**Product**
A six-axis arc-welding robot with wire feeder and torch, standing on its own pallet.

**Who needs it and why**
A rental firm hires welding robots to fabricators for weeks at a time. Units are moved often, set up in a day, run by people new to them, and sometimes driven into their limits.

**Volume**
- 400 a year

**Work**
- Carries 6 kg at the tool flange, torch included
- Reach 1,600 mm, from the base's turning axis to the wrist centre
- Works all round its base, without a dead sector
- Repeats to ±0.1 mm
- Every joint reaches 90°/s, the three wrist joints 350°/s
- Welds at 300 A with 1.2 mm wire

**Moving and standing**
- Pallet within 1,250 × 1,250 mm
- Openings for forks at least 100 mm high
- At most 450 kg, without the control cabinet
- Must not shift at full acceleration; sites have concrete floors that may be drilled

**Hard use**
- Hot spatter, grinding dust and dripping water
- The loaded arm stays where it is when power fails
- A joint that overruns at full speed and load stops without harm to the main structure; small parts may be renewed
- Joint positions are remembered through a year in store, unplugged
- One fitter with hand tools can change any motor and reset its joint's zero at the customer's site

**Must fit**
- The firm's separate 220 V three-phase control cabinet, which also holds the stop circuit
- Tools to ISO 9409-1-40-4-M6

**Maker**
A machine builder that mills, turns, bends and welds metal, prints plastics and paints in house, and buys forgings, mouldings, extrusions, castings, gear cutting, heat treatment and standard drives.

---

**The stretched arm**

The worst static case is the arm stretched level with 6 kg on the flange. I set the shoulder 160 mm ahead of J1, with 750 mm from shoulder to elbow; 740 would leave the reach 10 mm short. The forearm line lies 145 mm above the elbow, and the wrist centre 675 mm along it. My mass budget, with each centre's distance from J2, is 31 kg at 0.37 m, 24 kg at 0.75 m (elbow and feeder), 10 kg at 1.15 m, 3 kg at 1.44 m and the load, with its own overhang, at 1.65 m. That makes 55.2 kg m × 9.81 = about 540 N m.

A 1.5 kW motor of 4.8 N m on a 161:1 cycloidal reducer gives 4.8 × 161 × 0.8 = 618 N m, and the reducer is rated at 600. If these masses prove right, J2 holds the arm without a balancing spring.

J3's motor could stand at the shoulder and work the elbow through a parallel link. This would take 3.8 kg × 9.81 × 0.75 m = 28 N m off J2, but it adds a link and two joints beside an arm that must fold through 235°. I keep the motor on the elbow. J3 needs about 113 N m and has 245.

The lower arm is a hollow casting with 8 mm walls. At J2's peak of 1,500 N m, the section at the upper window sees up to 1.5e6 × 53 / 2.6e6 = 31 MPa, so stiffness decides. Aluminium with the same outline would need 8 × 169 / 70 = 19 mm walls. That leaves some 12 mm inside near the elbow, where a 17 mm cable sleeve must pass. The arm is therefore ductile iron, as is the turret.

The forearm sits further out and is A356, 94 mm outside and 80 inside. J3's whole peak of 612 N m would stress it to 612,000 × 47 / 1.82e6 = 16 MPa.

**All the way round**

A motor on J1's axis would push the cables outside, where they would sweep a full turn. I use a hollow reducer and set the motor 80 mm aside. Its 17-tooth pinion drives a 63-tooth gear round a fixed guide tube, and the cables rise through that tube. The ratio is 63/17 × 32.54 = 120.6, and the reducer limits J1 to 490 N m, 1,225 at peak. With about 80 kg m² stretched out, the peak reaches 150°/s in 2.6 × 80 / 1,225 = 0.17 s. The gears' 0.08 mm of backlash becomes 0.08 / 63 / 32.54 × 1,600 = 0.06 mm at the wrist.

A fixed end stop loses its own width and the dog's: 44 mm at a radius of 160 is 16° of dead sector. So the stop is a pivoted steel lever. The turret's dog tips it 27° to either side until a toe lands on the pedestal, and the joint gets its ±180°. A full-speed crash brings ½ × 80 × 2.62² = 275 J. I expect a heel of the lever to bend and take it, after which the lever is renewed. J2 and J3 have polyurethane buffers 2° past their ranges.

Forwards J2's range ends at 100°, because at 118° the elbow would strike the deck. At full speed the stretched arm brings ½ × 70 × 1.92² = 129 J to the buffer, and its weight some 70 J more. I estimate that this presses the buffer by 16 mm, or 8° at its radius of 120 mm. J2 then stops at 110°, with the elbow's axis 460 − 750 × sin 20° = 203 mm above the deck. With the forearm folded right back, the feeder's panel hangs 153 mm below that axis and clears the deck by 50 mm. Folded under the lower arm instead, with J3 at 80°, the elbow lies top down and reaches 277 mm below its axis. At 104° that axis is 460 − 750 × sin 14° = 279 mm up, so the elbow meets the deck's front corners there. The buffer has then given only 4 mm and taken about 200 × (4 / 16)² = 13 J, while the folded arm brings ½ × 22 × 1.92² = 41 J. To meet the buffer so early, the lug reaches out ahead of the lower arm, and a web ties it to the shoulder hub.

The drive also turns the pallet. Friction on the floor holds about 374 kg × 9.81 × 0.3 × 0.5 m = 550 N m, less than half of J1's peak. Each of the three runners therefore has two holes for M16 floor studs.

**The wrist**

Motors for J5 and J6 could sit in the elbow and drive through nested shafts, with more bevel gears and J4's turning mixed into both joints. Two 100 W servos in the wrist housing weigh 1.26 kg and take 16 N m of J2's torque. I accept that. Belts under the side covers drive a 50:1 strain wave unit for J5, and a mitre pair on J5's axis that feeds J6's unit.

I take the 6 kg as centred 140 mm off J6's axis and 60 mm beyond the flange. J6 then needs 8 N m of its 11. J5 and J4 each need about 14 N m, with the wrist's own weight, of their 22 and 40. J4's 400 W motor looks large, but its sealed unit takes about 1 N m at the input before it moves anything.

On J5's far side the wrist runs in a ball bearing whose outer ring floats. The gear unit alone sets the position along the axis, so the two cannot fight there.

**Wire, current and cables**

A feeder on the pallet would push wire past all six joints. Behind the elbow it costs J2 about 22 N m and pushes past the last three only. The hose is 28 mm thick and J4's liner has a 26 mm bore, so the hose runs outside, tied above the elbow and once to the forearm. It can snag, but it comes off without opening the arm. A phenolic plate and four bushes insulate the feeder from the robot; torch and welding socket come insulated.

One connector on the pedestal takes the cabinet's cable. Two trunks run free for about 1.2 m from there to the turret, with a slack turn in the pedestal, so J1 twists them 150° per metre. They end under a gasketed hood on the turret. From there the harness loops round J2, climbs inside the lower arm and loops round J3. The wrist's leads pass through J4 and coil in the forearm. Two lithium cells keep the encoders' count.

**Making 400 a year**

The housings are closed, curved and full of bosses, and this volume suits sand castings with cores: cast iron for the pedestal, A356 from the elbow outwards. As a rule they get 1.5° of draft, and 3 mm of stock on machined faces. Bores that must line up are cut in one set-up where the shape allows. Panels and motor plates are laser-cut. Shafts, sleeves and the tool flange are turned, and the two J1 gears are hobbed. I buy motors with brakes and absolute encoders, reducers, belts, bearings, seals, mitre gears, feeder and torch.

The pallet is a 16 mm deck on three channels, welded: 158 + 33 = 191 kg. It outweighs the arm, which keeps the stretched robot from tipping before it is anchored.

**Assembly and service**

Turret, J1 reducer and pedestal are joined first and bolted to the deck. Then come J2, the lower arm, the elbow and the forearm. The wrist is built on a bench and goes on with eight screws, after its leads are plugged in. Feeder and torch come last. J2 to J6 each have a pair of 4 mm gauge holes for zero; J1 has a gauge seat on the pedestal.

**Check against the brief**

- Payload of 6 kg: open for J2, which needs about 540 of 600 N m by estimated masses; the arm's parts must be weighed, and lightened if they exceed the budget. The other joints stay within rated torque, with the load centred as above. The makers' moment ratings for the main bearings are still to be confirmed.
- Reach: met. 160 + 750 + √(675² + 145²) = 1,600 mm.
- All round: met, ±180°.
- Repeatability: to be tested. J1's gears alone use 0.06 mm of the 0.2 mm band.
- Speed: met. J2 is the slowest at 110°/s; the slowest wrist joint does 430°/s.
- Welding at 300 A: to be tested. Torch and socket are rated at 350 and 400 A, but the 50 mm² leads carry 300 / 50 = 6 A/mm² and will warm up; their duty cycle has to be worked out.
- Pallet: met, 1,120 mm square.
- Fork openings: met, 120 mm high, and 108 between the runners' flanges.
- Mass: met, about 368 kg by estimate.
- Standing still: met only with the studs in. J1's peak torque puts under 1,225 / 6 / 0.44 = 464 N on each, and the push of the swinging arm adds about 200 N. A stud tightened to 10 kN holds 10,000 × 0.3 = 3,000 N by friction.
- Spatter, dust and water: gaskets, lip seals and O-rings are in place; to be tested.
- Holding without power: every motor has a brake; to be tested with the load.
- Overrun: missed for J2 forwards with the forearm folded under, where the elbow strikes the deck's front corners, and for the three wrist joints, which have no end stops. To be tested for J1, J3 and J2's other poses. There J2's forward buffer keeps elbow and feeder off the deck, but with the forearm low the torch strikes deck or floor first, so it needs a breakaway mount that gives before the wrist does. Before release J2's range must end some 5° sooner, with its forward lug moved to suit. J4, J5 and J6 must by then have end stops with renewable parts, sized for full speed and load; their places and sizes have to be worked out, and fixed ones leave J6 less than one turn in all.
- Memory: met on paper. A year at 0.3 mA takes 2.6 Ah, and one cell holds about 8.
- Motor changes: missed for J2 and J3 until the robot has props for its arm; possible on site for the other joints, to be tested for one fitter, as is resetting the zeros; the gauges for that still have to be drawn. J4's motor needs feeder and rear cover off, a wrist motor needs the wrist unbolted to reach its plugs, and the arm must be propped before J2's or J3's motor leaves with its brake. Before release the robot must therefore get its own props, which one fitter can set and which hold J2 and J3 in whatever pose the arm has stopped; their loads and fixing points have to be worked out.
- Tools: met. The flange has four M6 threads on a 40 mm circle, a 25 mm recess and a 6 mm pin.
- Cabinet: the motors suit 220 V; the firm must still confirm that its drives, brake outputs and plug match.
- Set-up in a day by new users: to be tested, drilling included.

Two limits remain. J2's end at 100° costs some reach near the floor. Torch and hose also narrow J6's travel at large angles of J5; how far must be worked out and set in the cabinet before release.

The model does not yet have J2's earlier end, the end stops for J4, J5 and J6, the torch's breakaway mount, the gauges for the zeros or the props.

design.py (build123d, millimetres) builds the pieces and their assembly, and ends with product, the parts list, where each made piece names the folder of its shop programs. Its other words: bodies: what moves as one, the first standing still; joins: how the copies of a body hold; joints: a tree, each at 0 in the pose drawn; stops: copies that meet at the end of a range; couples: gears, screws, belts and cables; followers: pushed along until they touch; cables: drawn only; order: each copy with the way it comes from, and how far; show: about six seconds of the product at work; pushed: stays until it is moved on; yearly: how many are made in a year; spec: the ratings, loads, sizes and flows of such a product; drives: what moves each axis; tools: tool points with their payload. Part 1 of 4:

FILE: design.py
"""Six-axis arc-welding robot, 6 kg at 1,600 mm, with wire feeder and torch, on a steel pallet."""

import functools
import math
from bisect import bisect
from collections import namedtuple
from itertools import accumulate

from build123d import *


# A machined feature lies on a plane whose normal points out of the metal.
Holes = namedtuple("Holes", "plane spots d depth kind sink rise", defaults=("plain", 0, 0))  # kind: plain, tapped, tapped through, reamed; sink: counterbore; rise: metal above the plane
Seat = namedtuple("Seat", "plane steps rise", defaults=(4,))  # steps: (diameter, depth), widest first; depth 0 is a spot face
Flat = namedtuple("Flat", "plane corners rise", defaults=(4,))  # all that stands above the plane within the corners is milled away
Groove = namedtuple("Groove", "plane d")  # in a face, for an O-ring of that mean diameter
Motor = namedtuple("Motor", "side body cap cap_d pilot pilot_h circle screw shaft shaft_l flange")
Reducer = namedtuple("Reducer", "flange flange_t spigot spigot_l case_l carrier out bore case_ring carrier_ring")  # a ring: (screws, circle, thread)
Pulley = namedtuple("Pulley", "teeth pitch bore width screw")
Entry = namedtuple("Entry", "d grommet plug size")  # a cable in the junction box; grommet: y, z; plug: x, z

PITCH = {3: 0.5, 4: 0.7, 5: 0.8, 6: 1, 8: 1.25, 10: 1.5, 12: 1.75, 16: 2, 20: 1.5, 25: 1.5}
CLEAR = {3: 3.4, 4: 4.5, 5: 5.5, 6: 6.6, 8: 9, 10: 11, 16: 18}
CAP_HEAD = {3: (5.5, 2.5), 4: (7, 3), 5: (8.5, 4), 6: (10, 5), 8: (13, 6), 10: (16, 8), 16: (24, 14)}  # ISO 4762: head, key
WAYS = {"+X": (1, 0, 0), "-X": (-1, 0, 0), "+Y": (0, 1, 0), "-Y": (0, -1, 0), "+Z": (0, 0, 1), "-Z": (0, 0, -1)}
UPRIGHT, ALONG_Z = (Plane((0, 0, 0), WAYS["+Z"], WAYS[way]) for way in ("-X", "+Y"))
DRAFT = 1.5
STOCK = 3  # on cast faces that are machined
LEAD_IN = 0.5
FIT = 0.03  # comes off a spigot that slides into its seat
PRESS, SMALL_PRESS = 0.01, 0.006  # on the seats of bearings, k5 and K7, and on shafts up to 10; shoulders, spacers and a retainer locate the rings


def facing(way, x=0, y=0, z=0):
    """The plane through a point that looks along an axis; its u is X, or Y if it looks along X."""
    return Plane((x, y, z), WAYS["+Y" if "X" in way else "+X"], WAYS[way])


def ring(count, circle, first=0):
    return [(circle / 2 * math.cos(a), circle / 2 * math.sin(a)) for a in (math.radians(first + 360 * k / count) for k in range(count))]


def grid(us, vs):
    return [(u, v) for k, u in enumerate(us) for v in (vs[::-1] if k % 2 else vs)]


def oblong(u0, u1, v0, v1, r=0):
    return [(u0, v0, r), (u1, v0, r), (u1, v1, r), (u0, v1, r)]


def inset(corners, by):
    """A rounded oblong, smaller all round."""
    mid = sum(c[1] for c in corners) / len(corners)
    return [(u - by * math.copysign(1, u), v - by * math.copysign(1, v - mid), r - by) for u, v, r in corners]


def clearance(tapped, plane, depth, **more):
    """The holes for the screws that go into tapped ones."""
    return Holes(plane, tapped.spots, CLEAR[tapped.d], depth, **more)


def centres(length, small, large):
    """Distance between two pulleys under a belt of that pitch length."""
    straight = length - (small.teeth + large.teeth) * small.pitch / 2
    return (straight + math.sqrt(straight**2 - 2 * ((large.teeth - small.teeth) * small.pitch / math.pi) ** 2)) / 4


# ---- Axes
SHOULDER_X, SHOULDER_Z = -160, 460
ARM = 750
ELBOW_RISE = 145
FOREARM = 675
HAND = 100
J1, J2, J3, J4, J5 = -9, -17.5, 13.5, 12, 80
J2_RANGE, J3_RANGE, OVERRUN = (-60, 100), (-155, 80), 2  # the buffers stand so far beyond each end

# ---- Pallet
DECK, DECK_T, DECK_X = 1120, 16, -190
RUNNER_H, RUNNER_W, RUNNER_T = 120, 50, 6
ANCHOR_HOLES = Holes(facing("-X", -RUNNER_H / 2), grid((28,), (120 - DECK / 2, DECK / 2 - 120)), CLEAR[16], RUNNER_T)  # for M16 studs in the floor, which take the drives' reaction

LARGE_MOTOR = Motor(110, 180, 38, 92, 95, 5, 130, 8, 19, 55, 12)
TALL_MOTOR = LARGE_MOTOR._replace(body=238, cap=46, cap_d=96)
ELBOW_MOTOR = Motor(86, 128, 36, 76, 80, 3, 100, 6, 16, 35, 10)
ROLL_MOTOR = Motor(60, 114, 22, 54, 50, 3, 70, 4, 14, 30, 7.5)
WRIST_MOTOR = Motor(40, 84, 19, 38, 30, 2.5, 46, 3, 8, 23, 5)
MOTOR_FLUTES = {LARGE_MOTOR.side: (-26, 26), ELBOW_MOTOR.side: (-23, 23)}  # along each side of the stator
J1_REDUCER = Reducer(222, 22, 182, 9, 63, 148, 71, 57, (8, 204, 10), (9, 116, 10))
J2_REDUCER = Reducer(183, 22, 152, 14, 44, 128, 51, 34, (16, 168, 8), (12, 100, 10))
J3_REDUCER = Reducer(133, 18, 113, 12, 38, 94, 44, 20, (16, 123, 5), (9, 70, 8))
GEAR_MODULE, CENTRE_TEETH, PINION_TEETH, BACKLASH = 2, 63, 17, 0.04  # the backlash comes off each gear of a pair
J4_SMALL, J4_LARGE, J4_BELT = Pulley(30, 5, 14, 14, 4), Pulley(48, 5, 45, 14, 3), 350  # HTD 5M
WRIST_SMALL, WRIST_LARGE, J5_BELT, J6_BELT = Pulley(24, 3, 8, 10, 3), Pulley(42, 3, 8, 10, 3), 354, 327  # HTD 3M
GROOVE, GROOVE_FLARE = {3: (1, 1.28, 0.3, 0.38), 5: (1.6, 2.16, 0.5, 0.57)}, 10  # HTD, ISO 13050: bottom radius, depth, tip radius, pitch line over the tips; each flank's angle
PULLEY_RIM, PULLEY_RIM_T = 2, 1
GROOVE_RUN_OUT, BELT_W = 0.3, {3: 9, 5: 12}
MITRE_TEETH, MITRE_BACK, MITRE_SHIM = 24, 23, 0.3
MITRE_TAP = Holes(facing("+X", 9.5, z=19), [(0, 0)], 3, 6.5, "tapped through")
KEYS = {19: (6, 12, 22), 16: (5, 10, 20)}  # DIN 6885 on a motor's shaft: width, top from the axis, length
HUB_KEYS, HUB_KEY_PLAY = {14: (5, 9), 8: (2, 4.8)}, 0.2  # DIN 6885 under pulleys and mitre gears: width, top from the axis; a set screw on the key holds the hub endwise
KEYWAY, KEYWAY_RELIEF = (6, 12.3, 27), (25.2, 4)
FACE_GROOVE = (3, 1.55)  # width and depth for a cord of 2
PILOT_CORD, PILOT_GROOVE = 1.5, (2, 1.15)  # an O-ring round a pilot: its cord, the groove's width and depth
SEAL_W, O_RING_Z, EARTH_WASHER_T = 7, 5, 0.5
POWER_PLUG, SIGNAL_PLUG, PLUG_L = (18, 13), (12, 9), 22  # six poles each, 5 and 3 apart
POWER_LEAD, SIGNAL_LEAD, EARTH_LEAD = 7, 5, 3  # to J4, J5 and J6: 6 x 0.75 mm2, three shielded pairs; 2.5 mm2


def case_holes(reducer, plane, depth):
    count, circle, thread = reducer.case_ring
    return Holes(plane, ring(count, circle, 180 / count), thread, depth, "tapped")


def carrier_holes(reducer):
    count, circle, thread = reducer.carrier_ring
    return Holes(Plane.XY.offset(reducer.out), ring(count, circle), thread, 18, "tapped")


def motor_holes(motor, plane, depth, kind="tapped"):
    return Holes(plane, ring(4, motor.circle, 45), motor.screw, depth, kind)


def port(plane, length, way=5):
    """A grease port: the plug's thread and the way on to the gears."""
    return Holes(plane, [(0, 0)], 8, 12, "tapped", 0, 2), Holes(plane, [(0, 0)], way, length)


def zero_hole(way, x=0, y=0, z=0):
    """One on each side of a joint: the pins of a gauge enter both only at the joint's zero"""
    return Holes(facing(way, x, y, z), [(0, 0)], 4, 7, "reamed", 0, 2)


def dowel_slot(dowel):
    """Beside a pilot a dowel only clocks the piece, in a slot that points at the pilot"""
    (u, v), r = dowel.spots[0], dowel.d / 2
    floor = Plane(dowel.plane.location * Pos(u, v, -dowel.depth) * Rot(0, 0, math.degrees(math.atan2(v, u))))
    return Flat(floor, oblong(-r - 1, r + 1, -r - FIT / 2, r + FIT / 2, r - 0.5), dowel.depth)


# ---- Pedestal
FOOT, FOOT_T, FOOT_R, FOOT_RELIEF, FOOT_PAD = 280, 23, 26, 5, 56
FOOT_PITCH, FOOT_DIAGONAL = 230, 45
FOOT_SEAL = (242, 258)  # a strip of sponge rubber, laid in a ring, shuts the pedestal on the deck
CONE_FOOT_R, CONE_TOP_R, CONE_H, CONE_WALL = 136, 117, 232, 15
RIM_D, RIM_CLEAR, RIM_Z, GUARD_Z, GUARD_H, GUARD_T, GUARD_GAP = 225, 267, 250, 234, 66, 2, 2
BOX_X, BOX_HALF, BOX_H = 178, 76, 204
WINDOW_HALF, WINDOW_Z = 56, (46, 184)
TURRET_Z = 303
BASE_DECK_Z = (212, TURRET_Z - J1_REDUCER.out)
STOP_X, STOP_Z, STOP_T, STOP_ARM, STOP_HEAD, STOP_SWING = 156, 221, 34, 76, 22, 27
STOP_HUB, STOP_HEEL, STOP_TOE, STOP_DROP = 20, (2, 19), (57, 66), 26  # hub radius; a heel's root, bottom and top; where its toe lands, over the box's side wall and so far under the pivot
STOP_LUG_HALF, STOP_LUG_TOP = 34, 249
DECK_TAPS = Holes(facing("+Z", z=DECK_T), grid(*[(-FOOT_PITCH / 2, FOOT_PITCH / 2)] * 2), 16, DECK_T, "tapped through")
FOOT_HOLES = clearance(DECK_TAPS, facing("+Z", z=FOOT_T - 2), FOOT_T - 2, sink=32, rise=6)
FOOT_PINS = Holes(facing("+Z", z=FOOT_T), grid((-72, 72), (-129, 129)), 8, FOOT_T - FOOT_RELIEF)  # hold the casting on the mill
FOOT_FACE = Flat(facing("-Z"), oblong(*[-FOOT / 2 - 2, FOOT / 2 + 2] * 2))
FOOT_DOWELS, FOOT_DOWEL_L, FOOT_DOWEL_PROUD = Holes(FOOT_FACE.plane, ring(2, FOOT, FOOT_DIAGONAL), 10, 11, "reamed"), 24, 9
FOOT_DOWEL_HOLE = FOOT_DOWELS._replace(spots=FOOT_DOWELS.spots[:1])  # one dowel places the foot; the other only clocks it, in a slot that points at the first
FOOT_DOWEL_SLOT = Flat(Plane(FOOT_FACE.plane.location * Pos(*FOOT_DOWELS.spots[1], -FOOT_DOWELS.depth) * Rot(0, 0, FOOT_DIAGONAL)), oblong(-7, 7, -FOOT_DOWELS.d / 2, FOOT_DOWELS.d / 2, 4), FOOT_DOWELS.depth)
DECK_DOWELS = Holes(DECK_TAPS.plane, [(u, -v) for u, v in FOOT_DOWELS.spots], FOOT_DOWELS.d, DECK_T, "reamed")
TUBE_D, TUBE_BORE, TUBE_L, TUBE_FLANGE, TUBE_FLANGE_T = 42, 36, 196, 70, 4
BUSH_BORE, BUSH_L, BUSH_LIP = 31, 14, 6  # keeps the trunks off each mouth of the tube
BASE_SEAT = Seat(facing("+Z", z=RIM_Z), [(240, 0), (200, 15), (J1_REDUCER.carrier, RIM_Z - BASE_DECK_Z[1]), (TUBE_D, 42)])
BASE_UNDERSIDE = Seat(facing("-Z", z=BASE_DECK_Z[0]), [(140, 0)])
BASE_GROOVE, TUBE_GROOVE = Groove(facing("+Z", z=BASE_DECK_Z[1]), 70), Groove(BASE_UNDERSIDE.plane, 48)
BASE_HOLES = clearance(carrier_holes(J1_REDUCER), BASE_UNDERSIDE.plane, BASE_DECK_Z[1] - BASE_DECK_Z[0])
TUBE_TAPS = Holes(BASE_UNDERSIDE.plane, ring(3, 58), 4, 8, "tapped")
BASE_EARTH_TAP = Holes(BASE_UNDERSIDE.plane, ring(1, 86, 20), 4, 8, "tapped")
DRAIN_ANGLE, DRAIN_R, DRAIN_Z = 140, (28, 118), sum(BASE_DECK_Z) / 2  # J1's old grease leaves under the reducer, between two of its screws
DRAIN_SUMP = Holes(BASE_GROOVE.plane, ring(1, 2 * DRAIN_R[0], DRAIN_ANGLE), 7, BASE_DECK_Z[1] - DRAIN_Z + 4)
DRAIN_PORT = port(Plane(Rot(0, 0, DRAIN_ANGLE) * facing("+X", DRAIN_R[1], z=DRAIN_Z).location), DRAIN_R[1] - DRAIN_R[0], 6.8)
GUARD_SCREWS, GUARD_SCREW_Z, GUARD_R = 10, 242, RIM_D / 2 + 0.05
GUARD_TAPS = [Holes(Plane((u, v, GUARD_SCREW_Z), (0, 0, 1), (u, v, 0)), [(0, 0)], 5, 13, "tapped through") for u, v in ring(GUARD_SCREWS, RIM_D, 180 / GUARD_SCREWS)]
MARK_FLAT = Flat(facing("-Y", y=-121), oblong(-34, 34, 150, 246, 10), 16)  # takes the gauge for J1's zero
MARK_TAPS = Holes(MARK_FLAT.plane, [(-8, 196), (-8, 216)], 6, 9, "tapped")
MARK_SLOT = Flat(MARK_FLAT.plane.offset(-3), oblong(0, 14, 160, 244, 5), 3)  # guides the gauge
BOX_FACE = Flat(facing("+X", BOX_X), oblong(-BOX_HALF - 4, BOX_HALF + 4, 0, BOX_H + 2), 8)
PANEL_TAPS = Holes(BOX_FACE.plane, grid((-64, 64), (50, 116, 182)), 5, 10, "tapped")
STOP_FACE = Flat(facing("+X", STOP_X, z=STOP_Z), oblong(-BOX_HALF - 12, BOX_HALF + 12, -STOP_DROP, 34, 10), BOX_X - STOP_X + 2)
STOP_SHOULDER, STOP_SUNK = 20, 40  # the pivot's shoulder in the lever and in the lug
STOP_BORE = Holes(Plane.XY.offset(STOP_SHOULDER - 0.4), [(0, 0)], 20, STOP_SHOULDER, "reamed", 31, STOP_T - STOP_SHOULDER + 0.4)
STOP_SOCKET = Seat(STOP_FACE.plane, [(STOP_BORE.d, STOP_SUNK)], 0)
STOP_TAP = Holes(STOP_FACE.plane.offset(-STOP_SUNK), [(0, 0)], 16, 26, "tapped")
TUBE_HOLES = clearance(TUBE_TAPS, facing("-Z", z=-TUBE_FLANGE_T), TUBE_FLANGE_T)

# ---- Connector panel with the encoders' cells and their board
PANEL_T, PANEL_HALF, PANEL_Z = 4, 72, (34, 194)
PLUG_Z, CELL_D, CELL_L, CELL_Z, BOARD_Z = 156, 26, 50, 77, 119
PLUG_CUT = oblong(-33, 33, PLUG_Z - 17.5, PLUG_Z + 17.5, 3)  # size 10 B
TRUNK_GRIPS, TRUNK_GRIP_L = ((12, 16), (-12, 12)), 34  # cord grips on the connector's back: place and cable
PLUG_TAPS = Holes(Plane.XY.offset(PANEL_T), grid((-41.5, 41.5), (PLUG_Z - 16, PLUG_Z + 16)), 4, PANEL_T, "tapped through")
RETAINER_T, RETAINER_W, RETAINER_HALF, RETAINER_SCREW, PAD_T, PAD_SQUEEZE = 2, 30, 47, 40, 3, 0.8
RETAINER_TAPS = Holes(PLUG_TAPS.plane, grid((-RETAINER_SCREW, RETAINER_SCREW), (CELL_Z,)), 4, PANEL_T, "tapped through")
EARTH_TAP = Holes(PLUG_TAPS.plane, [(-47, 119)], 4, PANEL_T, "tapped through")
BOARD_L, BOARD_W, BOARD_T, BOARD_PITCH, BOARD_HOLE, STANDOFF_D, STANDOFF_L = 72, 26, 1.6, 62, 3.2, 4.2, 10
STANDOFF_HOLES = Holes(PLUG_TAPS.plane, grid((-BOARD_PITCH / 2, BOARD_PITCH / 2), (BOARD_Z,)), STANDOFF_D, PANEL_T)
PANEL_HOLES = clearance(PANEL_TAPS, PLUG_TAPS.plane, PANEL_T)
GASKET_T, GASKET_GAP = 1, 0.85
RETAINER_H = CELL_D + PAD_T - PAD_SQUEEZE
RETAINER_PATH = [(-RETAINER_HALF, 0), (-CELL_D - 0.3, 0), (-CELL_D - 0.3, RETAINER_H), (CELL_D + 0.3, RETAINER_H), (CELL_D + 0.3, 0), (RETAINER_HALF, 0)]
TAB_AT, TAB_TIP = CELL_L / 2 + PAD_T - PAD_SQUEEZE, RETAINER_H - 14
RETAINER_TAB, RETAINER_TAB_HALF = [(TAB_AT, TAB_TIP), (TAB_AT, RETAINER_H)], 9  # one over each end of the cells
CELL_PAD = oblong(-24, 24, -RETAINER_W / 2, RETAINER_W / 2, 2)
END_PAD = oblong(-RETAINER_TAB_HALF, RETAINER_TAB_HALF, -5.5, 5.5, 1)  # keeps each tab off the cells' poles

# ---- Turret
DISC_R, DISC_TOP = 117, 350
BLOCK_HALF, BLOCK_Y, BLOCK_TOP = 66, (-142, 40), 402
J1_MOTOR_Y = -GEAR_MODULE * (CENTRE_TEETH + PINION_TEETH) / 2
BARREL_R, J2_MOTOR_Y, J2_SEAT_Y = 97, -20, 38
NECK_ROWS = [(306, -108, 20, -80, 80, 2.2, 0), (330, -148, 0, -80, 80, 2.3, 0), (355, -180, -30, -56, 64, 2.6, 0), (385, -208, -50, -23, 42, 3, 0), (420, -228, -80, -16, 32, 3.5, 0)]
DOG_X, DOG_Z, DOG_HALF = (-174, -147), 269, 11
GEAR_Z, GEAR_W, GEAR_BORE = 318, 16, 56
GEAR_BEARING, GEAR_ROOF, GEAR_CORE = (50, 72, 12), GEAR_Z + GEAR_W + 8, 64  # a 6910 in the gear case's roof steadies the centre gear
GEAR_SEAT = Seat(facing("-Z", z=GEAR_ROOF), [(GEAR_BEARING[1], GEAR_BEARING[2] + 0.2)], 0)  # its outer ring floats
PINION_L, PINION_D, PINION_W, PINION_BORE_L, PINION_NECK = 77, 40, 17, 48, (28, 34)
PINION_TIP = GEAR_MODULE * (PINION_TEETH + 2)
J1_SEAT = Seat(facing("-Z", z=TURRET_Z), [(250, 0), (J1_REDUCER.spigot, J1_REDUCER.spigot_l + 1)], 6)
J1_CASE_TAPS = case_holes(J1_REDUCER, J1_SEAT.plane, 16)
J1_MOTOR_FACE = Flat(facing("+Z", z=BLOCK_TOP), [(-BLOCK_HALF - 12, BLOCK_Y[0] - 12, 10), (BLOCK_HALF + 12, BLOCK_Y[0] - 12, 10), (BLOCK_HALF + 12, 98, 10), (-74, 98, 10), (-74, 46, 10), (-60, 46), (-60, -44), (-BLOCK_HALF - 12, -44, 10)], 9)
J1_MOTOR_SEAT = Seat(facing("+Z", y=J1_MOTOR_Y, z=BLOCK_TOP), [(LARGE_MOTOR.pilot, 7), (55, 14), (44, 26)], 0)
J1_MOTOR_TAPS = motor_holes(LARGE_MOTOR, J1_MOTOR_SEAT.plane, 16)
TUBE_SEAT = Seat(facing("+Z", z=BLOCK_TOP), [(55, 7.5), (44, 26)], 0)
TRUNK_X = {"power trunk": 6.5, "signal trunk": -9}  # where each rises through J1
TUBE_CAP, TUBE_CAP_H = oblong(-36, 36, -24.5, 29, 8), 19  # it turns with turret and trunks, and keeps spatter and drips out of the guide tube
TUBE_CAP_ROOM = Seat(facing("-Z"), [(TUBE_D + 3, 13)], 0)
TUBE_CAP_TAPS = Holes(TUBE_SEAT.plane, ring(2, 68, 150), 4, 8, "tapped")
TUBE_CAP_HOLES = clearance(TUBE_CAP_TAPS, Plane.XY.offset(TUBE_CAP_H - 5), TUBE_CAP_H - 5, sink=8, rise=5)
J2_MOTOR_SEAT = Seat(facing("-Y", SHOULDER_X, J2_MOTOR_Y, SHOULDER_Z), [(152, 0), (LARGE_MOTOR.pilot, 7), (47, 14), (36, 30)], 12)
J2_MOTOR_TAPS = motor_holes(LARGE_MOTOR, J2_MOTOR_SEAT.plane, 16)
J2_SEAT = Seat(facing("+Y", SHOULDER_X, J2_SEAT_Y, SHOULDER_Z), [(197, 0), (J2_REDUCER.spigot, 15), (134, 20)], 44)
J2_CASE_TAPS = case_holes(J2_REDUCER, J2_SEAT.plane, 15)
J2_BUFFER_D, J2_BUFFER_H, BUFFER_STUD = 40, 40, (8, 12)  # polyurethane on a steel base
J2_BUFFER_R, J2_BUFFER_Y, J2_BUFFER_BACK, J2_POST = 120, 63, 30, 23  # one stands behind the shoulder, one lies under it, each on a post of that half width
J2_BUFFER_PLANES = [facing("+Z", SHOULDER_X + J2_BUFFER_R, J2_BUFFER_Y, BLOCK_TOP), facing("-X", SHOULDER_X + J2_BUFFER_BACK, J2_BUFFER_Y, SHOULDER_Z - J2_BUFFER_R)]
J2_BUFFER_BAY = Flat(facing("+Y", *J2_BUFFER_PLANES[1].origin).offset(-J2_BUFFER_D / 2 - 4), oblong(-70, 0, -34, 34, 10), 50)  # room for the lug, and for the buffer to bulge
J2_BUFFER_TAPS = [Holes(plane, [(0, 0)], BUFFER_STUD[0], BUFFER_STUD[1] + 2, "tapped") for plane in J2_BUFFER_PLANES]
TURRET_ZEROS = [zero_hole("-Z", 7, -133, TURRET_Z - STOCK), zero_hole("-X", SHOULDER_X - BARREL_R + 1, 28, SHOULDER_Z)]  # J1, over the pedestal's gauge, and J2
JUNCTION_X, JUNCTION_Y, JUNCTION_Z, HOOD_L, HOOD_EDGE = 61, (-88, 66), (402, 536), 73, 6
CUP_WALL, CUP_FLANGE_T = 4, 4  # of the junction hood and the rear cover
HOOD = oblong(*JUNCTION_Y, *JUNCTION_Z, 9)
HOOD_FLANGE = inset(HOOD, -12)  # it closes on a gasket all round
JUNCTION_FACE = Flat(facing("+X", JUNCTION_X), oblong(HOOD_FLANGE[0][0] - 2, BLOCK_Y[1] + 16, 364, BLOCK_TOP + 20, 10), 9)
JUNCTION_TAPS = Holes(JUNCTION_FACE.plane, grid((-60, 20), (381,)), 6, 12, "tapped")
TURRET_PORTS = [port(facing("+Y", 0, DISC_R, 326), 50), port(facing("+Z", SHOULDER_X, 12, SHOULDER_Z + BARREL_R), 50), port(facing("-Y", SHOULDER_X + 20, J2_MOTOR_Y, SHOULDER_Z + 64), 46)]  # J1 takes 750 g of grease, which cover its pinion, and J2 510 g
BRACKET_T = 6
JUNCTION_PLATE = [HOOD_FLANGE[0], *((u, v, 4) for u, v in grid((-74, 34), (HOOD_FLANGE[0][1], 368))), *HOOD_FLANGE[1:]]
JUNCTION_HOLES = clearance(JUNCTION_TAPS, JUNCTION_FACE.plane.offset(BRACKET_T), BRACKET_T)
JUNCTION_CUT, ENTRY_FLANGE, ENTRY_T, ENTRY_PROUD = oblong(-22, 41, 418, 521, 3), oblong(-27, 46, 408, 530, 3), 3, 4
ENTRY_TAPS = Holes(JUNCTION_HOLES.plane, grid((-14, 33), (413, 525)), 4, BRACKET_T, "tapped through")
ENTRY_HOLES = clearance(ENTRY_TAPS, ENTRY_TAPS.plane.offset(ENTRY_T), ENTRY_T)
SOCKET_Y, SOCKET_Z, SOCKET_H = (-80, -66), (409, 529), 66  # the connector block stands on the plate, under the hood
POWER_MULTI, SIGNAL_MULTI, EARTH_PLUG, BOX_EARTH_PLUG_AT = (23, 33), (24, 15), (6, 6), (82, 413)  # 24 and 28 poles, and one
ENTRIES = {
    "earth": Entry(EARTH_LEAD, (11, 423), (95, 420), EARTH_PLUG),
    "wrist power": Entry(17, (26, 430), (121, 427), POWER_MULTI),
    "J3 signal": Entry(SIGNAL_LEAD, (13, 440), (95, 430), SIGNAL_PLUG),
    "wrist signal": Entry(12, (31, 448), (121, 454), SIGNAL_MULTI),
    "feeder": Entry(7, (18, 453), (95, 443), POWER_PLUG),
    "J3 power": Entry(8, (31, 462), (95, 458), POWER_PLUG),
    "power trunk": Entry(16, (8, 470), (121, 481), POWER_MULTI),
    "signal trunk": Entry(12, (8, 490), (121, 508), SIGNAL_MULTI),
    "J1 signal": Entry(6, (-17, 493), (95, 483), SIGNAL_PLUG),
    "J1 power": Entry(8, (-8, 502), (95, 496), POWER_PLUG),
    "J2 signal": Entry(6, (6, 508), (95, 509), SIGNAL_PLUG),
    "J2 power": Entry(8, (19, 515), (95, 522), POWER_PLUG),
}
TRUNK_HOLES = [Holes(Plane.XY.offset(TUBE_CAP_H), [(x, 0)], ENTRIES[name].d, TUBE_CAP_H - TUBE_CAP_ROOM.steps[0][1]) for name, x in TRUNK_X.items()]
BLOCK_TAPS = Holes(JUNCTION_HOLES.plane, grid((sum(SOCKET_Y) / 2,), (427, 510)), 4, BRACKET_T, "tapped through")
BLOCK_HOLES = clearance(BLOCK_TAPS, BLOCK_TAPS.plane.offset(SOCKET_H - 12), SOCKET_H - 12, sink=8, rise=12)
HOOD_SCREWS = grid((JUNCTION_Y[0] - 6.5, JUNCTION_Y[1] + 6.5), (428, 510)) + grid((32, -54), (JUNCTION_Z[0] - 6.5, JUNCTION_Z[1] + 6.5))
HOOD_TAPS = Holes(JUNCTION_HOLES.plane, HOOD_SCREWS, 4, BRACKET_T, "tapped through")
HOOD_HOLES = clearance(HOOD_TAPS, Plane.XY.offset(CUP_FLANGE_T), CUP_FLANGE_T)
HOOD_FACE = Flat(facing("-Z"), [(u, -v) for u, v, _ in inset(HOOD_FLANGE, -2)])
BOX_EARTH_TAP = Holes(JUNCTION_HOLES.plane, [(54, 416)], 4, BRACKET_T, "tapped through")
HOOD_EARTH_TAP = Holes(facing("-Z", 34, 490, HOOD_L - 11), [(0, 0)], 4, 6.5, "tapped", 10, 2)  # on a boss inside
TURRET_EARTH_TAP = Holes(J1_MOTOR_FACE.plane, [(46, 26)], 4, 9, "tapped")
GEAR_TAPS = Holes(Plane.XY, ring(6, 69), 5, 7.9, "tapped through")
GEAR_HOLES = clearance(GEAR_TAPS, Plane.XY.offset(GEAR_W), GEAR_W)

# ---- Lower arm: rows of (along, front and back, inner and outer face, fullness, parting)
ARM_PARTING, ARM_WALL = 102, 8
ARM_ROWS = [(*row, 6, ARM_PARTING) for row in [(50, -66, 66, 91, 132), (110, -72, 72, 90, 152), (170, -65, 65, 89, 157), (305, -56, 56, 85, 149), (450, -52, 52, 79, 138), (590, -53, 53, 74, 125), (660, -54, 54, 73, 120), (725, -50, 50, 73, 114)]]
ARM_ROOM = (104, ARM - 86)
SHOULDER_HUB_R, SHOULDER_HUB_Y = 93, (86, 138)
ELBOW_HUB_R, ELBOW_HUB_Y = 62, (68, 119)
ARM_WINDOWS, ARM_WINDOW = (200, 570), (48, 76)  # the harness goes in at one and out at the other
HARNESS_PADS = [Flat(facing("+Y", y=y, z=z), oblong(-54, 44, -reach, 20, 8)) for y, z, reach in ((158, 148, 38), (125, 622, 20))]
HARNESS_TAPS = [Holes(pad.plane, ring(2, 50), 5, 13, "tapped through") for pad in HARNESS_PADS]
HARNESS_CLAMP, HARNESS_CLAMP_H, HARNESS_GRIP = oblong(-31, 31, -8, 8, 4), 25, oblong(-19.5, 19.5, -9, 9, 3)
ARM_EARTH_TAP, EARTH_BOSS = Holes(HARNESS_PADS[0].plane, [(-36, -21)], 4, 12, "tapped through"), 14
J2_LUG_T, J2_LUG_HALF = 26, 22  # two lugs on the inner face meet the turret's buffers
ARM_ZEROS = [zero_hole("-X", -SHOULDER_HUB_R, 94), zero_hole("+X", ELBOW_HUB_R - 1, 76, ARM)]  # J2 and J3
SHOULDER_SEAT = Seat(facing("-Y", y=SHOULDER_HUB_Y[0]), [(2 * SHOULDER_HUB_R + 4, 0), (J2_REDUCER.carrier, 3)])
HUB_FLAT = Flat(facing("-Y", y=ARM_PARTING + 2), oblong(-34, 34, -SHOULDER_HUB_R - 22, 2.5 - SHOULDER_HUB_R, 10), 22)  # where the gate is milled off
SHOULDER_RECESS = Seat(facing("+Y", y=109), [(124, 0)])
SHOULDER_HOLES = clearance(carrier_holes(J2_REDUCER), SHOULDER_RECESS.plane, 20)
ELBOW_SEAT = Seat(facing("-Y", y=ELBOW_HUB_Y[0], z=ARM), [(210, 0), (J3_REDUCER.carrier, 3)])
ELBOW_RECESS = Seat(facing("+Y", y=87, z=ARM), [(88, 0)])
ELBOW_HOLES = clearance(carrier_holes(J3_REDUCER), ELBOW_RECESS.plane, 16)
SHOULDER_GROOVE, ELBOW_GROOVE = (Groove(seat.plane.offset(-seat.steps[1][1]), like.d) for seat, like in ((SHOULDER_SEAT, BASE_GROOVE), (ELBOW_SEAT, TUBE_GROOVE)))
PORT_BOSS = 30
ARM_PORTS = [Holes(holes.plane.offset(STOCK), [(0, 0)], 8, holes.depth + STOCK, "tapped through") for holes in (SHOULDER_HOLES, ELBOW_HOLES)]  # the grease's outlets
J3_STOP_R, J3_STOP_T, J3_STOP_ANGLE, J3_STOP_PITCH, J3_STOP_PAD = (68, 100), 31, -104, 11, (-118, -77)
J3_BUFFER_D, J3_BUFFER_H = 30, 30
J3_BUFFER_R, J3_BUFFER_RISE, J3_BUFFER_BACK = 82, 16, 22  # a buffer is screwed into each end of J3's stop: its axis from J3's and from the arm, its base from the radius that is square to it
J3_BUFFER_ANGLE = 90 + J3_RANGE[0] - OVERRUN - J3_STOP_ANGLE  # from the stop's middle to that radius
J3_BUFFER_TAPS = [J2_BUFFER_TAPS[0]._replace(plane=Plane(Rot(0, 0, k * J3_BUFFER_ANGLE) * facing(way, J3_BUFFER_R, -k * J3_BUFFER_BACK, J3_BUFFER_RISE).location)) for k, way in ((-1, "-Y"), (1, "+Y"))]
J3_STOP_TAPS = Holes(Plane(ELBOW_SEAT.plane.location * Rot(0, 0, J3_STOP_ANGLE)), [ring(1, 160, k * J3_STOP_PITCH)[0] for k in (-1, 0, 1)], 8, 14, "tapped")
J3_STOP_HOLES = clearance(J3_STOP_TAPS, Plane.XY.offset(J3_STOP_T - 8), J3_STOP_T - 8, sink=14, rise=8)
J3_STOP_DOWELS = [Holes(plane, [ring(1, 180, k * J3_STOP_PITCH / 2)[0] for k in (-1, 1)], d, 10.2, "reamed") for plane, d in ((J3_STOP_TAPS.plane, 8), (facing("-Z"), 8.05))]  # pressed in the arm, a slip fit in the stop; they take the blow

# ---- Elbow housing: rows of (along, bottom and top, sides, fullness)
ELBOW_FRONT, ELBOW_REAR, J4_SEAT_X, BELT_ROOM_X = -79, -8, -48, -36
ELBOW_ROWS = [(ELBOW_FRONT - STOCK, 59, 231, -86, 86, 2), (-68, 59, 240, -87, 87, 2), (-50, 61, 260, -85, 85, 2.3), (-30, 66, 273, -77, 77, 3), (ELBOW_REAR + STOCK, 72, 277, -68, 68, 4.5)]
ELBOW_R, J3_MOTOR_Y, J3_SEAT_Y = 77, -45, 27
PAD_X, PAD_Y, PAD_Z = -48, -97, (72, 152)
LUG_ANGLE, LUG_R, LUG_Y = 360 + J3_STOP_ANGLE - J3_BUFFER_ANGLE - J3_RANGE[1] - OVERRUN, (66, 100), 66  # a rib whose two milled ends meet J3's buffers; the rear face is one of them
LUG_FRONT = J3_BUFFER_H - J3_BUFFER_BACK
LUG_FACE = Flat(Plane(facing("+Y", y=34).location * Rot(0, 0, -LUG_ANGLE)), oblong(LUG_R[0] - 8, LUG_R[1] + 8, LUG_FRONT - 24, LUG_FRONT, 10), 34)
ELBOW_PAD = Flat(Plane(facing("+Y", -43, 88, 180).location * Rot(0, 0, 25)), oblong(-44, 44, -32, 20, 8))  # its clamp holds the harness where the lower arm never comes
ELBOW_PAD_TAPS = Holes(ELBOW_PAD.plane, HARNESS_TAPS[0].spots, 5, 15, "tapped")
ELBOW_EARTH_TAP = Holes(ELBOW_PAD.plane, [(-28, -19)], 4, 9, "tapped")
ELBOW_ZEROS = [zero_hole("+X", ELBOW_R - 1, 19), zero_hole("+Y", ELBOW_FRONT + 6, 87, ELBOW_RISE)]  # J3 and J4
J4_MOTOR_Z = ELBOW_RISE + centres(J4_BELT, J4_SMALL, J4_LARGE)
J3_MOTOR_SEAT = Seat(facing("-Y", y=J3_MOTOR_Y), [(118, 0), (ELBOW_MOTOR.pilot, 4), (42, 11), (32, 26)], 12)
J3_MOTOR_TAPS = motor_holes(ELBOW_MOTOR, J3_MOTOR_SEAT.plane, 12)
J3_SEAT = Seat(facing("+Y", y=J3_SEAT_Y), [(2 * J3_STOP_R[0], 0), (J3_REDUCER.spigot, 13), (100, 18)], 40)
J3_CASE_TAPS = case_holes(J3_REDUCER, J3_SEAT.plane, 14)
J4_UNIT = (142, 115, 52, 45)  # output, fixed spigot, length, hollow shaft
J4_SEAT = Seat(facing("-X", ELBOW_FRONT, z=ELBOW_RISE), [(184, 0), (146, 10), (J4_UNIT[1], J4_SEAT_X - ELBOW_FRONT), (54, 48)], 14)
REAR_FACE = Flat(facing("+X", ELBOW_REAR), [(-110, 60, 10), (-56, 60, 10), (-56, 79), (33, 79), (33, 60, 10), (90, 60, 10), (90, 292, 10), (-110, 292, 10)], 9)
BELT_ROOM = ((ELBOW_RISE, 57), (J4_MOTOR_Z, 28))
J4_FIXED_TAPS = Holes(facing("-Z"), ring(12, 100, 15), 5, 10, "tapped")
J4_HOLES = clearance(J4_FIXED_TAPS, facing("+X", BELT_ROOM_X, z=ELBOW_RISE), BELT_ROOM_X - J4_SEAT_X)
J4_PLATE_T, J4_PLATE_SLOTS = 5, grid((-40, 40), (-1, 13))
J4_PLATE_TAPS = Holes(facing("+X", ELBOW_REAR, z=J4_MOTOR_Z), J4_PLATE_SLOTS, 4, 10, "tapped")
J4_PLATE = [(-31, -31, 3), (31, -31, 3), (47, -10, 3), (47, 19, 3), (31, 31, 3), (-31, 31, 3), (-47, 19, 3), (-47, -10, 3)]
J4_MOTOR_TAPS = motor_holes(ROLL_MOTOR, Plane.XY.offset(J4_PLATE_T), J4_PLATE_T, "tapped through")
J4_PULLEY_X = -27
J4_WEB_T, J4_WEB_BORE, J4_SHAFT_BORE = 4, 34, 36  # the driven pulley's web is screwed to the end of the hollow shaft
J4_WEB_Z = PULLEY_RIM_T + J4_LARGE.width - J4_WEB_T
J4_SHAFT_TAPS = Holes(facing("-Z", z=J4_SEAT_X - J4_PULLEY_X - J4_WEB_Z), ring(6, (J4_LARGE.bore + J4_SHAFT_BORE) / 2), J4_LARGE.screw, 7, "tapped")
J4_WEB_HOLES = clearance(J4_SHAFT_TAPS, Plane.XY.offset(J4_WEB_Z + J4_WEB_T), J4_WEB_T)
CUP_L, CUP_EDGE = 150, 12
CUP = [(-53, 89, 42), (53, 89, 42), (53, 266, 32), (-53, 266, 32)]
CUP_FLANGE = [(-65, 80, 54), (65, 80, 54), (65, 274, 42), (-65, 274, 42)]
CUP_TAPS = Holes(REAR_FACE.plane, grid((-59.5, 59.5), (186, 230)) + grid((-53, 53), (108,)), 4, 9, "tapped")
CUP_RELIEF = (ELBOW_HUB_Y[0] - J3_BUFFER_RISE, J3_BUFFER_R), J3_BUFFER_D + 6  # flange and gasket keep clear of J3's buffer
CUP_GLANDS = [Holes(facing("+Z", y=v, z=CUP_L - 0.6), [(0, 0)], d, 6, "tapped through", sink, 3) for v, d, sink in ((162, 25, 35), (124, 20, 28))]  # power and signal
CUP_FACE = Flat(facing("-Z"), oblong(-67, 67, -276, -78))
CUP_HOLES = clearance(CUP_TAPS, Plane.XY.offset(CUP_FLANGE_T), CUP_FLANGE_T)
ELBOW_PORTS = [port(facing("-Z", -4, -10, -96), 60), port(facing("-Y", -4, -38, -82), 29), port(facing("+X", ELBOW_R), 36)]  # J3 takes 400 g of grease
ELBOW_VENT = Holes(facing("-X", 2 - ELBOW_R, -10, 16), [(0, 0)], 8, 16, "tapped through", 0, 2)  # lets the air out of the neck while J3 is greased
FEEDER_TAPS = Holes(REAR_FACE.plane, grid((-75,), (92, 134)), 8, 16, "tapped")

# ---- Forearm
FOREARM_X, FOREARM_R, FOREARM_WALL = (-80, -435), 47, 7
CONE_R, CONE_X, CONE_BORE = 85, (-100, -158), 108
COLLAR_R, COLLAR_T, COLLAR_SPIGOT, COLLAR_LAND = 62, 18, 90, 99
CONE_SEAT = Seat(facing("+X", FOREARM_X[0]), [(2 * CONE_R + 4, 0), (J4_UNIT[0], FOREARM_X[0] - CONE_X[0])], 6)
CONE_PAIRS, CONE_FLANGE_T, CONE_POCKET_R = 6, 12, 59
J4_OUTPUT_TAPS = Holes(Plane.XY.offset(J4_UNIT[2]), [spot for first in (-9, 9) for spot in ring(CONE_PAIRS, 130, first)], 5, 10, "tapped")
CONE_HOLES = clearance(J4_OUTPUT_TAPS, facing("+X", CONE_X[0]), CONE_FLANGE_T)
CONE_POCKETS = [Flat(facing("+Y", CONE_X[0] - CONE_FLANGE_T, CONE_POCKET_R), oblong(-32, 0, v - 7.5, v + 7.5, 3), 22) for _, v in CONE_HOLES.spots[::CONE_PAIRS]]  # square at their ends
LINER_TAPS = Holes(J4_OUTPUT_TAPS.plane, ring(3, 58), 4, 8, "tapped")
LINER_D, LINER_BORE, LINER_L, LINER_FLANGE = 32, 26, 96, 70
FOREARM_ZERO = zero_hole("+Y", FOREARM_X[0] - 7, CONE_R)  # J4

# ---- Wrist
WRIST_L, WRIST_HALF, FORK_HALF, FORK_X = FOREARM + FOREARM_X[1], 52, 38.5, 76
WRIST_NOSE_R, WRIST_HIGH, WRIST_KNEE, WRIST_BACK = 52, 58, 100, 174
WRIST_NECK_ROWS = [(160, -56, 56, -51, 51, 4), (176, -55, 55, -50, 50, 3.4), (196, -49, 49, -48, 48, 2.3), (210, -47, 47, -47, 47, 2), (228, -47, 47, -47, 47, 2)]
COVER_H, COVER_WALL = 22, 4
COVER_SKIN = [(-STOCK, -0.1, 0, 0), (7, 0.2, 0, 0), (10, 1.5, 0.5, 0.7), (20, 12, 8, 7), (COVER_H, 17, 10, 9)]  # height, drawn in all round, more at the nose, less at the tail
COVER_ROOM = [(-STOCK - 1, 4, 0, 0), (6, 4.3, 0, 0), (16.5, 15, 8, 6.5), (COVER_H - COVER_WALL, 18, 9, 7.5)]
BAY = oblong(98, 154, -47, 47, 7)
WRIST_MOTOR_V, PLATE_Y, PLATE_T, PLATE_SLOT, PULLEY_Y = -22, 46, 4, 33, 57
J5_MOTOR_X = math.sqrt(centres(J5_BELT, WRIST_SMALL, WRIST_LARGE) ** 2 - WRIST_MOTOR_V**2)
J6_MOTOR_X = math.sqrt(centres(J6_BELT, WRIST_SMALL, WRIST_SMALL) ** 2 - WRIST_MOTOR_V**2)
COUPLER_X, NECK_BORE = 223, 56  # a ring in the neck carries the coupler: the sockets on both motors' leads clip into it, and the harness plugs in from the collar
COLLAR_SEAT = Seat(facing("+X", WRIST_L), [(2 * COLLAR_R + 6, 0), (COLLAR_SPIGOT, 5), (80, WRIST_L - COUPLER_X)], 6)
COLLAR_TAPS = Holes(COLLAR_SEAT.plane, ring(8, 109, 22.5), 5, 14, "tapped")
COLLAR_HOLES = clearance(COLLAR_TAPS, facing("-X", FOREARM_X[1]), COLLAR_T)
COLLAR_DOWEL = Holes(COLLAR_HOLES.plane, ring(1, 109), 5, 8.2, "reamed")
COLLAR_SLOT = dowel_slot(COLLAR_DOWEL._replace(plane=COLLAR_TAPS.plane))
SIDES = ("+Y", "-Y")
CHEEK_FACES = [Flat(facing(way).offset(WRIST_HALF), oblong(-WRIST_NOSE_R - 14, WRIST_BACK + 26, -WRIST_HIGH - 14, WRIST_HIGH + 14, 10)) for way in SIDES]
PLATE_LEDGES = [Flat(facing(way).offset(PLATE_Y), oblong(81, 169, WRIST_MOTOR_V - 11, WRIST_MOTOR_V + 11, 6), WRIST_HALF - PLATE_Y) for way in SIDES]
PLATE_TAPS = [Holes(ledge.plane, grid((J5_MOTOR_X - PLATE_SLOT, J5_MOTOR_X + PLATE_SLOT), (WRIST_MOTOR_V,)), 4, 8, "tapped") for ledge in PLATE_LEDGES]
COVER_TAPS = [Holes(face.plane, grid((30, 84, 163), (-46, 46)), 4, 9, "tapped") for face in CHEEK_FACES]
COVER_HOLES = clearance(COVER_TAPS[0], Plane.XY.offset(8), 8, sink=8, rise=COVER_H - 8)
COVER_BOSSES = [oblong(u - 7, u + (7 if u < WRIST_KNEE else 20), *sorted((v - math.copysign(6, v), 2 * v)), 6) for u, v in COVER_HOLES.spots]
COVER_FACE = CHEEK_FACES[0]._replace(plane=facing("-Z"))
PEEP_HOLES = Holes(Plane.XY.offset(COVER_H), grid((42, 72), (0,)), 10, COVER_WALL + 1)  # for the belt's tension gauge
CLIP_TAPS = Holes(PEEP_HOLES.plane, grid((88,), (-22, 22)), 4, COVER_WALL, "tapped through")  # for a user's hose clip; screws blank them
COUPLER, COUPLER_Z = oblong(-20, 20, -18, 18, 3), (17, 27)  # it stands off the ring on two legs, so that fingers reach the sockets behind it
COUPLER_LEG, COUPLER_LEG_T, COUPLER_LEG_HALF = [(18, COUPLER_Z[1]), (18, 0), (37, 0)], 3, 6
COUPLER_PLUGS = [((9 * k, 10 * k), (-9 * k, 10 * k)) for k in (1, -1)]  # J5 and J6, each power and signal
COUPLER_TAPS = Holes(facing("+X", COUPLER_X), ring(2, 65, 90), 3, 7, "tapped")
COUPLER_HOLES = clearance(COUPLER_TAPS, Plane.XY.offset(COUPLER_LEG_T), COUPLER_LEG_T)
WRIST_EARTH_TAP = Holes(COUPLER_TAPS.plane, ring(1, 67), 4, 8.5, "tapped")
HOUSING_ZERO = zero_hole("-Z", 0, -45, -WRIST_NOSE_R)  # J5
J5_UNIT = (93, 72, 54, 25, 46, 56)  # flange, body and output across; output face, seat and back along the axis
J5_SEAT = Seat(CHEEK_FACES[0].plane, [(J5_UNIT[0] + 1, WRIST_HALF - J5_UNIT[4]), (J5_UNIT[1], 16)], 0)
J5_CASE_TAPS = Holes(facing("+Y", y=J5_UNIT[4]), ring(8, 82, 22.5), 5, J5_UNIT[4] - FORK_HALF, "tapped through")
J5_OUTPUT_TAPS = Holes(facing("-Z", z=J5_UNIT[3]), ring(6, 32), 5, 8, "tapped")
J5_RECESS, J5_RECESS_Y = 70, 51  # the open back of the unit, where a motor would sit
PILOT_BEARING, INPUT_BEARING, INPUT_SEAL = (8, 16, 5), (10, 22, 6), (10, 17, 3)  # a 688 in the output and a 6900 in the input housing carry J5's pulley and wave generator
PILOT_BEARING_Y, INPUT_BEARING_Y, END_PLAY = 28, 46.5, 0.2
INPUT_COLLAR, INPUT_COLLAR_Y, INPUT_HUB = 13, 44.5, 28
J5_INPUT_TAPS = Holes(Plane.XY.offset(J5_RECESS_Y), ring(4, 61), 3, 7, "tapped")
J5_INPUT_HOLES = clearance(J5_INPUT_TAPS, Plane.XY.offset(J5_UNIT[5]), J5_UNIT[5] - J5_RECESS_Y)
FORK_BEARING, SHAFT_BEARING = (55, J5_UNIT[1], 9), (8, 22, 7)  # 6811 and 608
SLEEVE_Y, SLEEVE_PILOT, SLEEVE_FLANGE, SLEEVE_HUB, FORK_RETAINER_T = (24, 30, 56), 42, 58, 30, 2
FORK_SEAT = Seat(CHEEK_FACES[1].plane, J5_SEAT.steps[1:], 0)  # H7, bored in line with J5's seat; it has no shoulder, so the outer ring floats and the reducer alone locates the wrist
BODY_R, BODY_HALF, NOSE_R, NOSE_L, J6_SEAT_X = 43, 36, 35, 60, 56
BODY_PORTS = [port(facing(way).offset(BODY_R), 24) for way in ("+Z", "-Z")]  # the mitre gears run in 40 g of the reducers' grease
BODY_ZEROS = [zero_hole("-Z", 0, -26, 1 - BODY_R), zero_hole("-Z", 9 - NOSE_L, 0, -NOSE_R)]  # J5 and J6
BODY_OUTPUT_SEAT = Seat(facing("+Y", y=BODY_HALF), [(2 * BODY_R + 4, 0), (74, 9), (J5_UNIT[2], BODY_HALF - J5_UNIT[3])])
BODY_SLEEVE_SEAT = Seat(facing("-Y", y=-BODY_HALF), [(2 * BODY_R + 4, 0), (SLEEVE_FLANGE + 1, BODY_HALF - SLEEVE_Y[1]), (SLEEVE_PILOT, 55)])
BODY_HOLES = clearance(J5_OUTPUT_TAPS, facing("+Y", y=J5_UNIT[3]), 6)
SLEEVE_TAPS = Holes(facing("-Y", y=-SLEEVE_Y[1]), ring(6, 48, 30), 3, 10, "tapped")  # inside the fork bearing: the sleeve centres itself before they are tightened, and comes out with its bearings
J6_UNIT = (62, 23, 42, 30)  # case across and long, output across and its face
NOSE_SEAT = Seat(facing("-X", -NOSE_L), [(2 * NOSE_R + 6, 0), (J6_UNIT[0], NOSE_L - J6_SEAT_X), (34, 50)], 5)
J6_CASE_TAPS = Holes(facing("-X", -J6_SEAT_X), ring(8, 56, 22.5), 3, 8, "tapped")
BODY_GROOVES = [Groove(holes.plane, 44) for holes in (BODY_HOLES, J6_CASE_TAPS)]  # their rings shut the mitre gears' grease in at J5's output and J6's case
J6_OUTPUT_TAPS = Holes(Plane.XY.offset(J6_UNIT[3]), ring(8, 35, 22.5), 3, 7, "tapped")
SHAFT_Y = (11, 68)
KEY_W, KEY_TOP, KEY_L = *HUB_KEYS[SHAFT_BEARING[0]], 8
KEY_SEATS = [facing("+X", KEY_TOP - KEY_W, z=z) for z in (MITRE_TAP.plane.origin.Z, PULLEY_Y + WRIST_SMALL.width / 2)]
INPUT_KEY_SEATS = [facing("+X", KEY_TOP - KEY_W, z=INPUT_COLLAR_Y - KEY_L / 2 - 2), KEY_SEATS[1]]
FORK_BEARING_Y, SHAFT_BEARING_Y = 41, (SLEEVE_Y[0], 44)
FORK_RETAINER_Y, SEAL_LAND_Y = FORK_BEARING_Y + FORK_BEARING[2] + 0.1, SHAFT_BEARING_Y[1] + SHAFT_BEARING[2]
SPACER_D, BEVEL_SEAL_W, J6_SHOULDER_X = 12, 4, 28
BEVEL_PLAY = 0.05  # the inner rings are pressed on the bevel shaft; the outer rings slide in the sleeve, with this play at the rib between them

SLEEVE_RIB_Y = (SHAFT_BEARING_Y[0] + SHAFT_BEARING[2], SHAFT_BEARING_Y[1] - BEVEL_PLAY)
SLEEVE_HOLES = clearance(SLEEVE_TAPS, Plane.XY.offset(FORK_RETAINER_Y), FORK_RETAINER_Y - SLEEVE_Y[1])
FORK_RETAINER_HOLES = clearance(SLEEVE_TAPS, Plane.XY.offset(FORK_RETAINER_T), FORK_RETAINER_T)
J5_CASE_HOLES = clearance(J5_CASE_TAPS, Plane.XY.offset(J5_UNIT[4] + 5), 5, sink=9, rise=5)
J6_CASE_HOLES = clearance(J6_CASE_TAPS, Plane.XY.offset(J6_UNIT[1]), J6_UNIT[1])
WRIST_PLATE = [(u * way, v * way, 2) for way in (1, -1) for u, v in ((-22, -20.5), (22, -20.5), (22, -8), (41, -8), (41, 8), (22, 8))]
WRIST_MOTOR_TAPS = motor_holes(WRIST_MOTOR, Plane.XY.offset(PLATE_T), PLATE_T, "tapped through")

# ---- Tool flange, ISO 9409-1-40-4-M6
FLANGE_D, FLANGE_T, FLANGE_RECESS, FLANGE_RECESS_L = 50, 16, 25, 6
FLANGE_TAPS = Holes(Plane.XY, ring(4, 40, 45), 6, 10, "tapped")
FLANGE_DOWEL = Holes(Plane.XY, [(0, 20)], 6, 8, "reamed")
FLANGE_HOLES = clearance(J6_OUTPUT_TAPS, Plane.XY.offset(-4), 10, sink=6, rise=4)
FLANGE_ZERO = zero_hole("-X", -FLANGE_D / 2, 0, -8)  # J6

# ---- Welding set
TOOL_T, TOOL_REACH, TOOL_HEEL, TOOL_TOE, TORCH_D, HOSE_D = 12, 138, 28, 20, 24, 28
RIB_T, RIB_H, RIB_X = 6, 34, (-24, 90)
TOOL_HOLES = clearance(FLANGE_TAPS, Plane.XY.offset(TOOL_T), TOOL_T)
TOOL_SLOT = dowel_slot(Holes(facing("-Z"), [(u, -v) for u, v in FLANGE_DOWEL.spots], FLANGE_DOWEL.d, 6.2))
INLET_ANGLE, WIRE_BEND, WIRE_WAY = 30, 100, 4  # the hose screws into the torch's slanted inlet, and its liner curves on into the torch's axis
INLET = Plane(Pos(-28, 0, -17) * Rot(0, 180 + INLET_ANGLE, 0))
HOSE_TAP, FITTING_H = Holes(INLET, [(0, 0)], 20, 11), 14
INLET_BARBS, BARB_L, NIPPLE_L = grid((5, -5), (20,)), 6, 26  # gas and blow-out air leave the inlet here
TORCH_FIN, FIN_HALF = [(0, 0), (-24, 0), (-11, 24), (0, 24)], 5  # holds the liner's curve and clocks the torch in the bracket
FIN_SLOT = oblong(TOOL_REACH - 28, TOOL_REACH, -FIN_HALF - 0.2, FIN_HALF + 0.2, 3.5)
TOOL_PILOT, TORCH_L, TORCH_PORTS, TIP_L = 4, 124, (-92, -74), 62
NIPPLES = [Plane((0, 0, z), z_dir=(-1, 0.5, 1)) for z in TORCH_PORTS]
TORCH_SEAT = Seat(facing("+Z", TOOL_REACH, z=TOOL_T), [(TORCH_D, TOOL_T)], 0)
CLAMP_X, CLAMP_HALF, CLAMP_SLIT, TOOL_END = TOOL_REACH + 21, 11, 2, TOOL_REACH + 29
CLAMP_HOLE = Holes(facing("+Y", CLAMP_X, CLAMP_HALF, TOOL_T / 2), [(0, 0)], CLEAR[6], CLAMP_HALF)
CLAMP_TAP = Holes(facing("-Y", CLAMP_X, -CLAMP_HALF, TOOL_T / 2), [(0, 0)], 6, CLAMP_HALF, "tapped through")
SHEET_T, SHEET_X, SHEET_Z, SHEET_NOTCH, SHEET_LEG, SHEET_BEND = 6, 286, (70, 251), (53, 178), 31, 1.5
FEEDER_SCREWS = grid((106,), (190, 233)) + grid((153,), (174, 217))
SPARE_HOLES = grid((66, 86), (190, 233)) + grid((264,), (153, 187))
GAS_PORTS, WELD_PORT = grid((242,), (164, 198)), (250, 112)
SHEET_HOLES = [Holes(facing("-Y", y=PAD_Y), spots, d, SHEET_T) for spots, d in ((FEEDER_SCREWS, 8), (SPARE_HOLES, 5), (GAS_PORTS, 12.6), ([WELD_PORT], 25.6))]
SHEET_LEG_HOLES = clearance(FEEDER_TAPS, REAR_FACE.plane.offset(SHEET_T), SHEET_T)
INSULATOR_X, INSULATOR_Z, INSULATOR_T, BUSH_HEAD = (55, 219), (160, 250), 3, 2  # a plate and four bushes keep the welding circuit off the arm
FEEDER_Y = PAD_Y + SHEET_T + INSULATOR_T
INSULATOR_HOLES = Holes(facing("-Y", y=PAD_Y + SHEET_T), FEEDER_SCREWS, SHEET_HOLES[0].d, INSULATOR_T)
FEEDER_THREADS = Holes(facing("-Y", y=FEEDER_Y), FEEDER_SCREWS, 5, 11, "tapped")
WIRE_LINE = Plane(Pos(-10, 75, 268) * Rot(0, 0, -10) * facing("+X").location)  # from the feeder's outlet back through its rolls to its inlet
FEEDER_ROLLS = (168, 228)  # the roll housing along that line


# ---------------------------------------------------------------- Sketches and features


def outline(corners):
    """A face on XY from corners (u, v) or (u, v, radius)."""
    return closed(rounded_corners(corners))


def rounded_corners(corners):
    points, runs = [Vector(*c[:2]) for c in corners], []
    for k, (corner, p) in enumerate(zip(corners, points)):
        r = corner[2] if len(corner) > 2 else 0
        a, b = (points[k - 1] - p).normalized(), (points[(k + 1) % len(points)] - p).normalized()
        half = math.radians(a.get_angle(b)) / 2
        runs.append([p + a * r / math.tan(half), p + (a + b).normalized() * (r / math.sin(half) - r), p + b * r / math.tan(half)] if r else [p])
    return runs


def closed(runs):
    """A face that looks up, from points and three-point arcs with straight lines between them."""
    edges = []
    for run, following in zip(runs, runs[1:] + runs[:1]):
        if len(run) == 3:
            edges.append(Edge.make_three_point_arc(*run))
        if (Vector(following[0]) - Vector(run[-1])).length > 1e-6:
            edges.append(Edge.make_line(run[-1], following[0]))
    face = Face(Wire(edges))
    return face if face.normal_at().Z > 0 else closed([run[::-1] for run in runs[::-1]])


def arc(centre, r, start, end):
    return [Vector(centre) + Vector(r, 0).rotate(Axis.Z, a) for a in (start, (start + end) / 2, end)]


def oval(a, ra, b, rb):
    """Two circles and the tangents between them."""
    way = math.degrees(math.atan2(b[1] - a[1], b[0] - a[0]))
    half = math.degrees(math.acos((ra - rb) / math.dist(a, b)))
    return closed([arc(b, rb, way - half, way + half), arc(a, ra, way + half, way + 360 - half)])


def spin(profile, plane=Plane.XY, mode=Mode.ADD):
    """Revolves corners (radius, height) about the plane's normal."""
    revolve(plane.location * (Plane.XZ.location * outline(profile)), Axis(plane.origin, plane.z_dir), mode=mode)


def stepped(steps, bore=0):
    """The profile of a round piece from steps (diameter, from, to)."""
    return [(bore / 2, steps[0][1]), *((d / 2, z) for d, *ends in steps for z in ends), (bore / 2, steps[-1][2])]


def prism(sketch, z0, z1, plane=Plane.XY, mode=Mode.ADD):
    extrude(plane.offset(z0).location * (outline(sketch) if isinstance(sketch, list) else sketch), z1 - z0, dir=plane.z_dir, mode=mode)


def rods(d, z0, z1, plane=Plane.XY, spots=((0, 0),), mode=Mode.ADD):
    add([plane.location * Pos(u, v, z0) * Solid.make_cylinder(d / 2, z1 - z0) for u, v in spots], mode=mode)


def hexagon(across):
    return ring(6, across / math.cos(math.pi / 6))


def boss(sketch, height, edge=0, plane=Plane.XY, draft=DRAFT):
    """A drafted solid that stands on the plane, with its top edge rounded."""
    with BuildPart() as part:
        extrude(outline(sketch) if isinstance(sketch, list) else sketch, height, taper=draft)
        if edge:
            fillet(part.faces().sort_by(Axis.Z)[-1].edges(), edge)
    return plane.location * part.part


def across(corners, y0, y1, edge=0, parting=0):
    """A solid of corners (x, z) that is drafted both ways from a parting square to Y."""
    mirrored = [(c[0], -c[1], *c[2:]) for c in corners]
    return boss(corners, parting - y0, edge, facing("-Y", y=parting)) + boss(mirrored, y1 - parting, edge, facing("+Y", y=parting))


def end_draft(x0, x1, plane=Plane.XY):
    """Trims a form that parts on y = 0 to drafted ends."""
    lean = 200 * math.tan(math.radians(1.1))
    prism([(x0 + lean, -200), (x1 - lean, -200), (x1, 0), (x1 - lean, 200), (x0 + lean, 200), (x0, 0)], -400, 400, plane, Mode.INTERSECT)


def blend(part, radius):
    """Fillets the seam that the last feature made."""
    fillet(part.edges(Select.NEW), radius)


def drill_depth(holes):
    """How deep the drill's full diameter goes under a blind thread."""
    return holes.depth + 2 * PITCH[holes.d]


def tap_drill(d):
    return round(d - PITCH[d], 1)
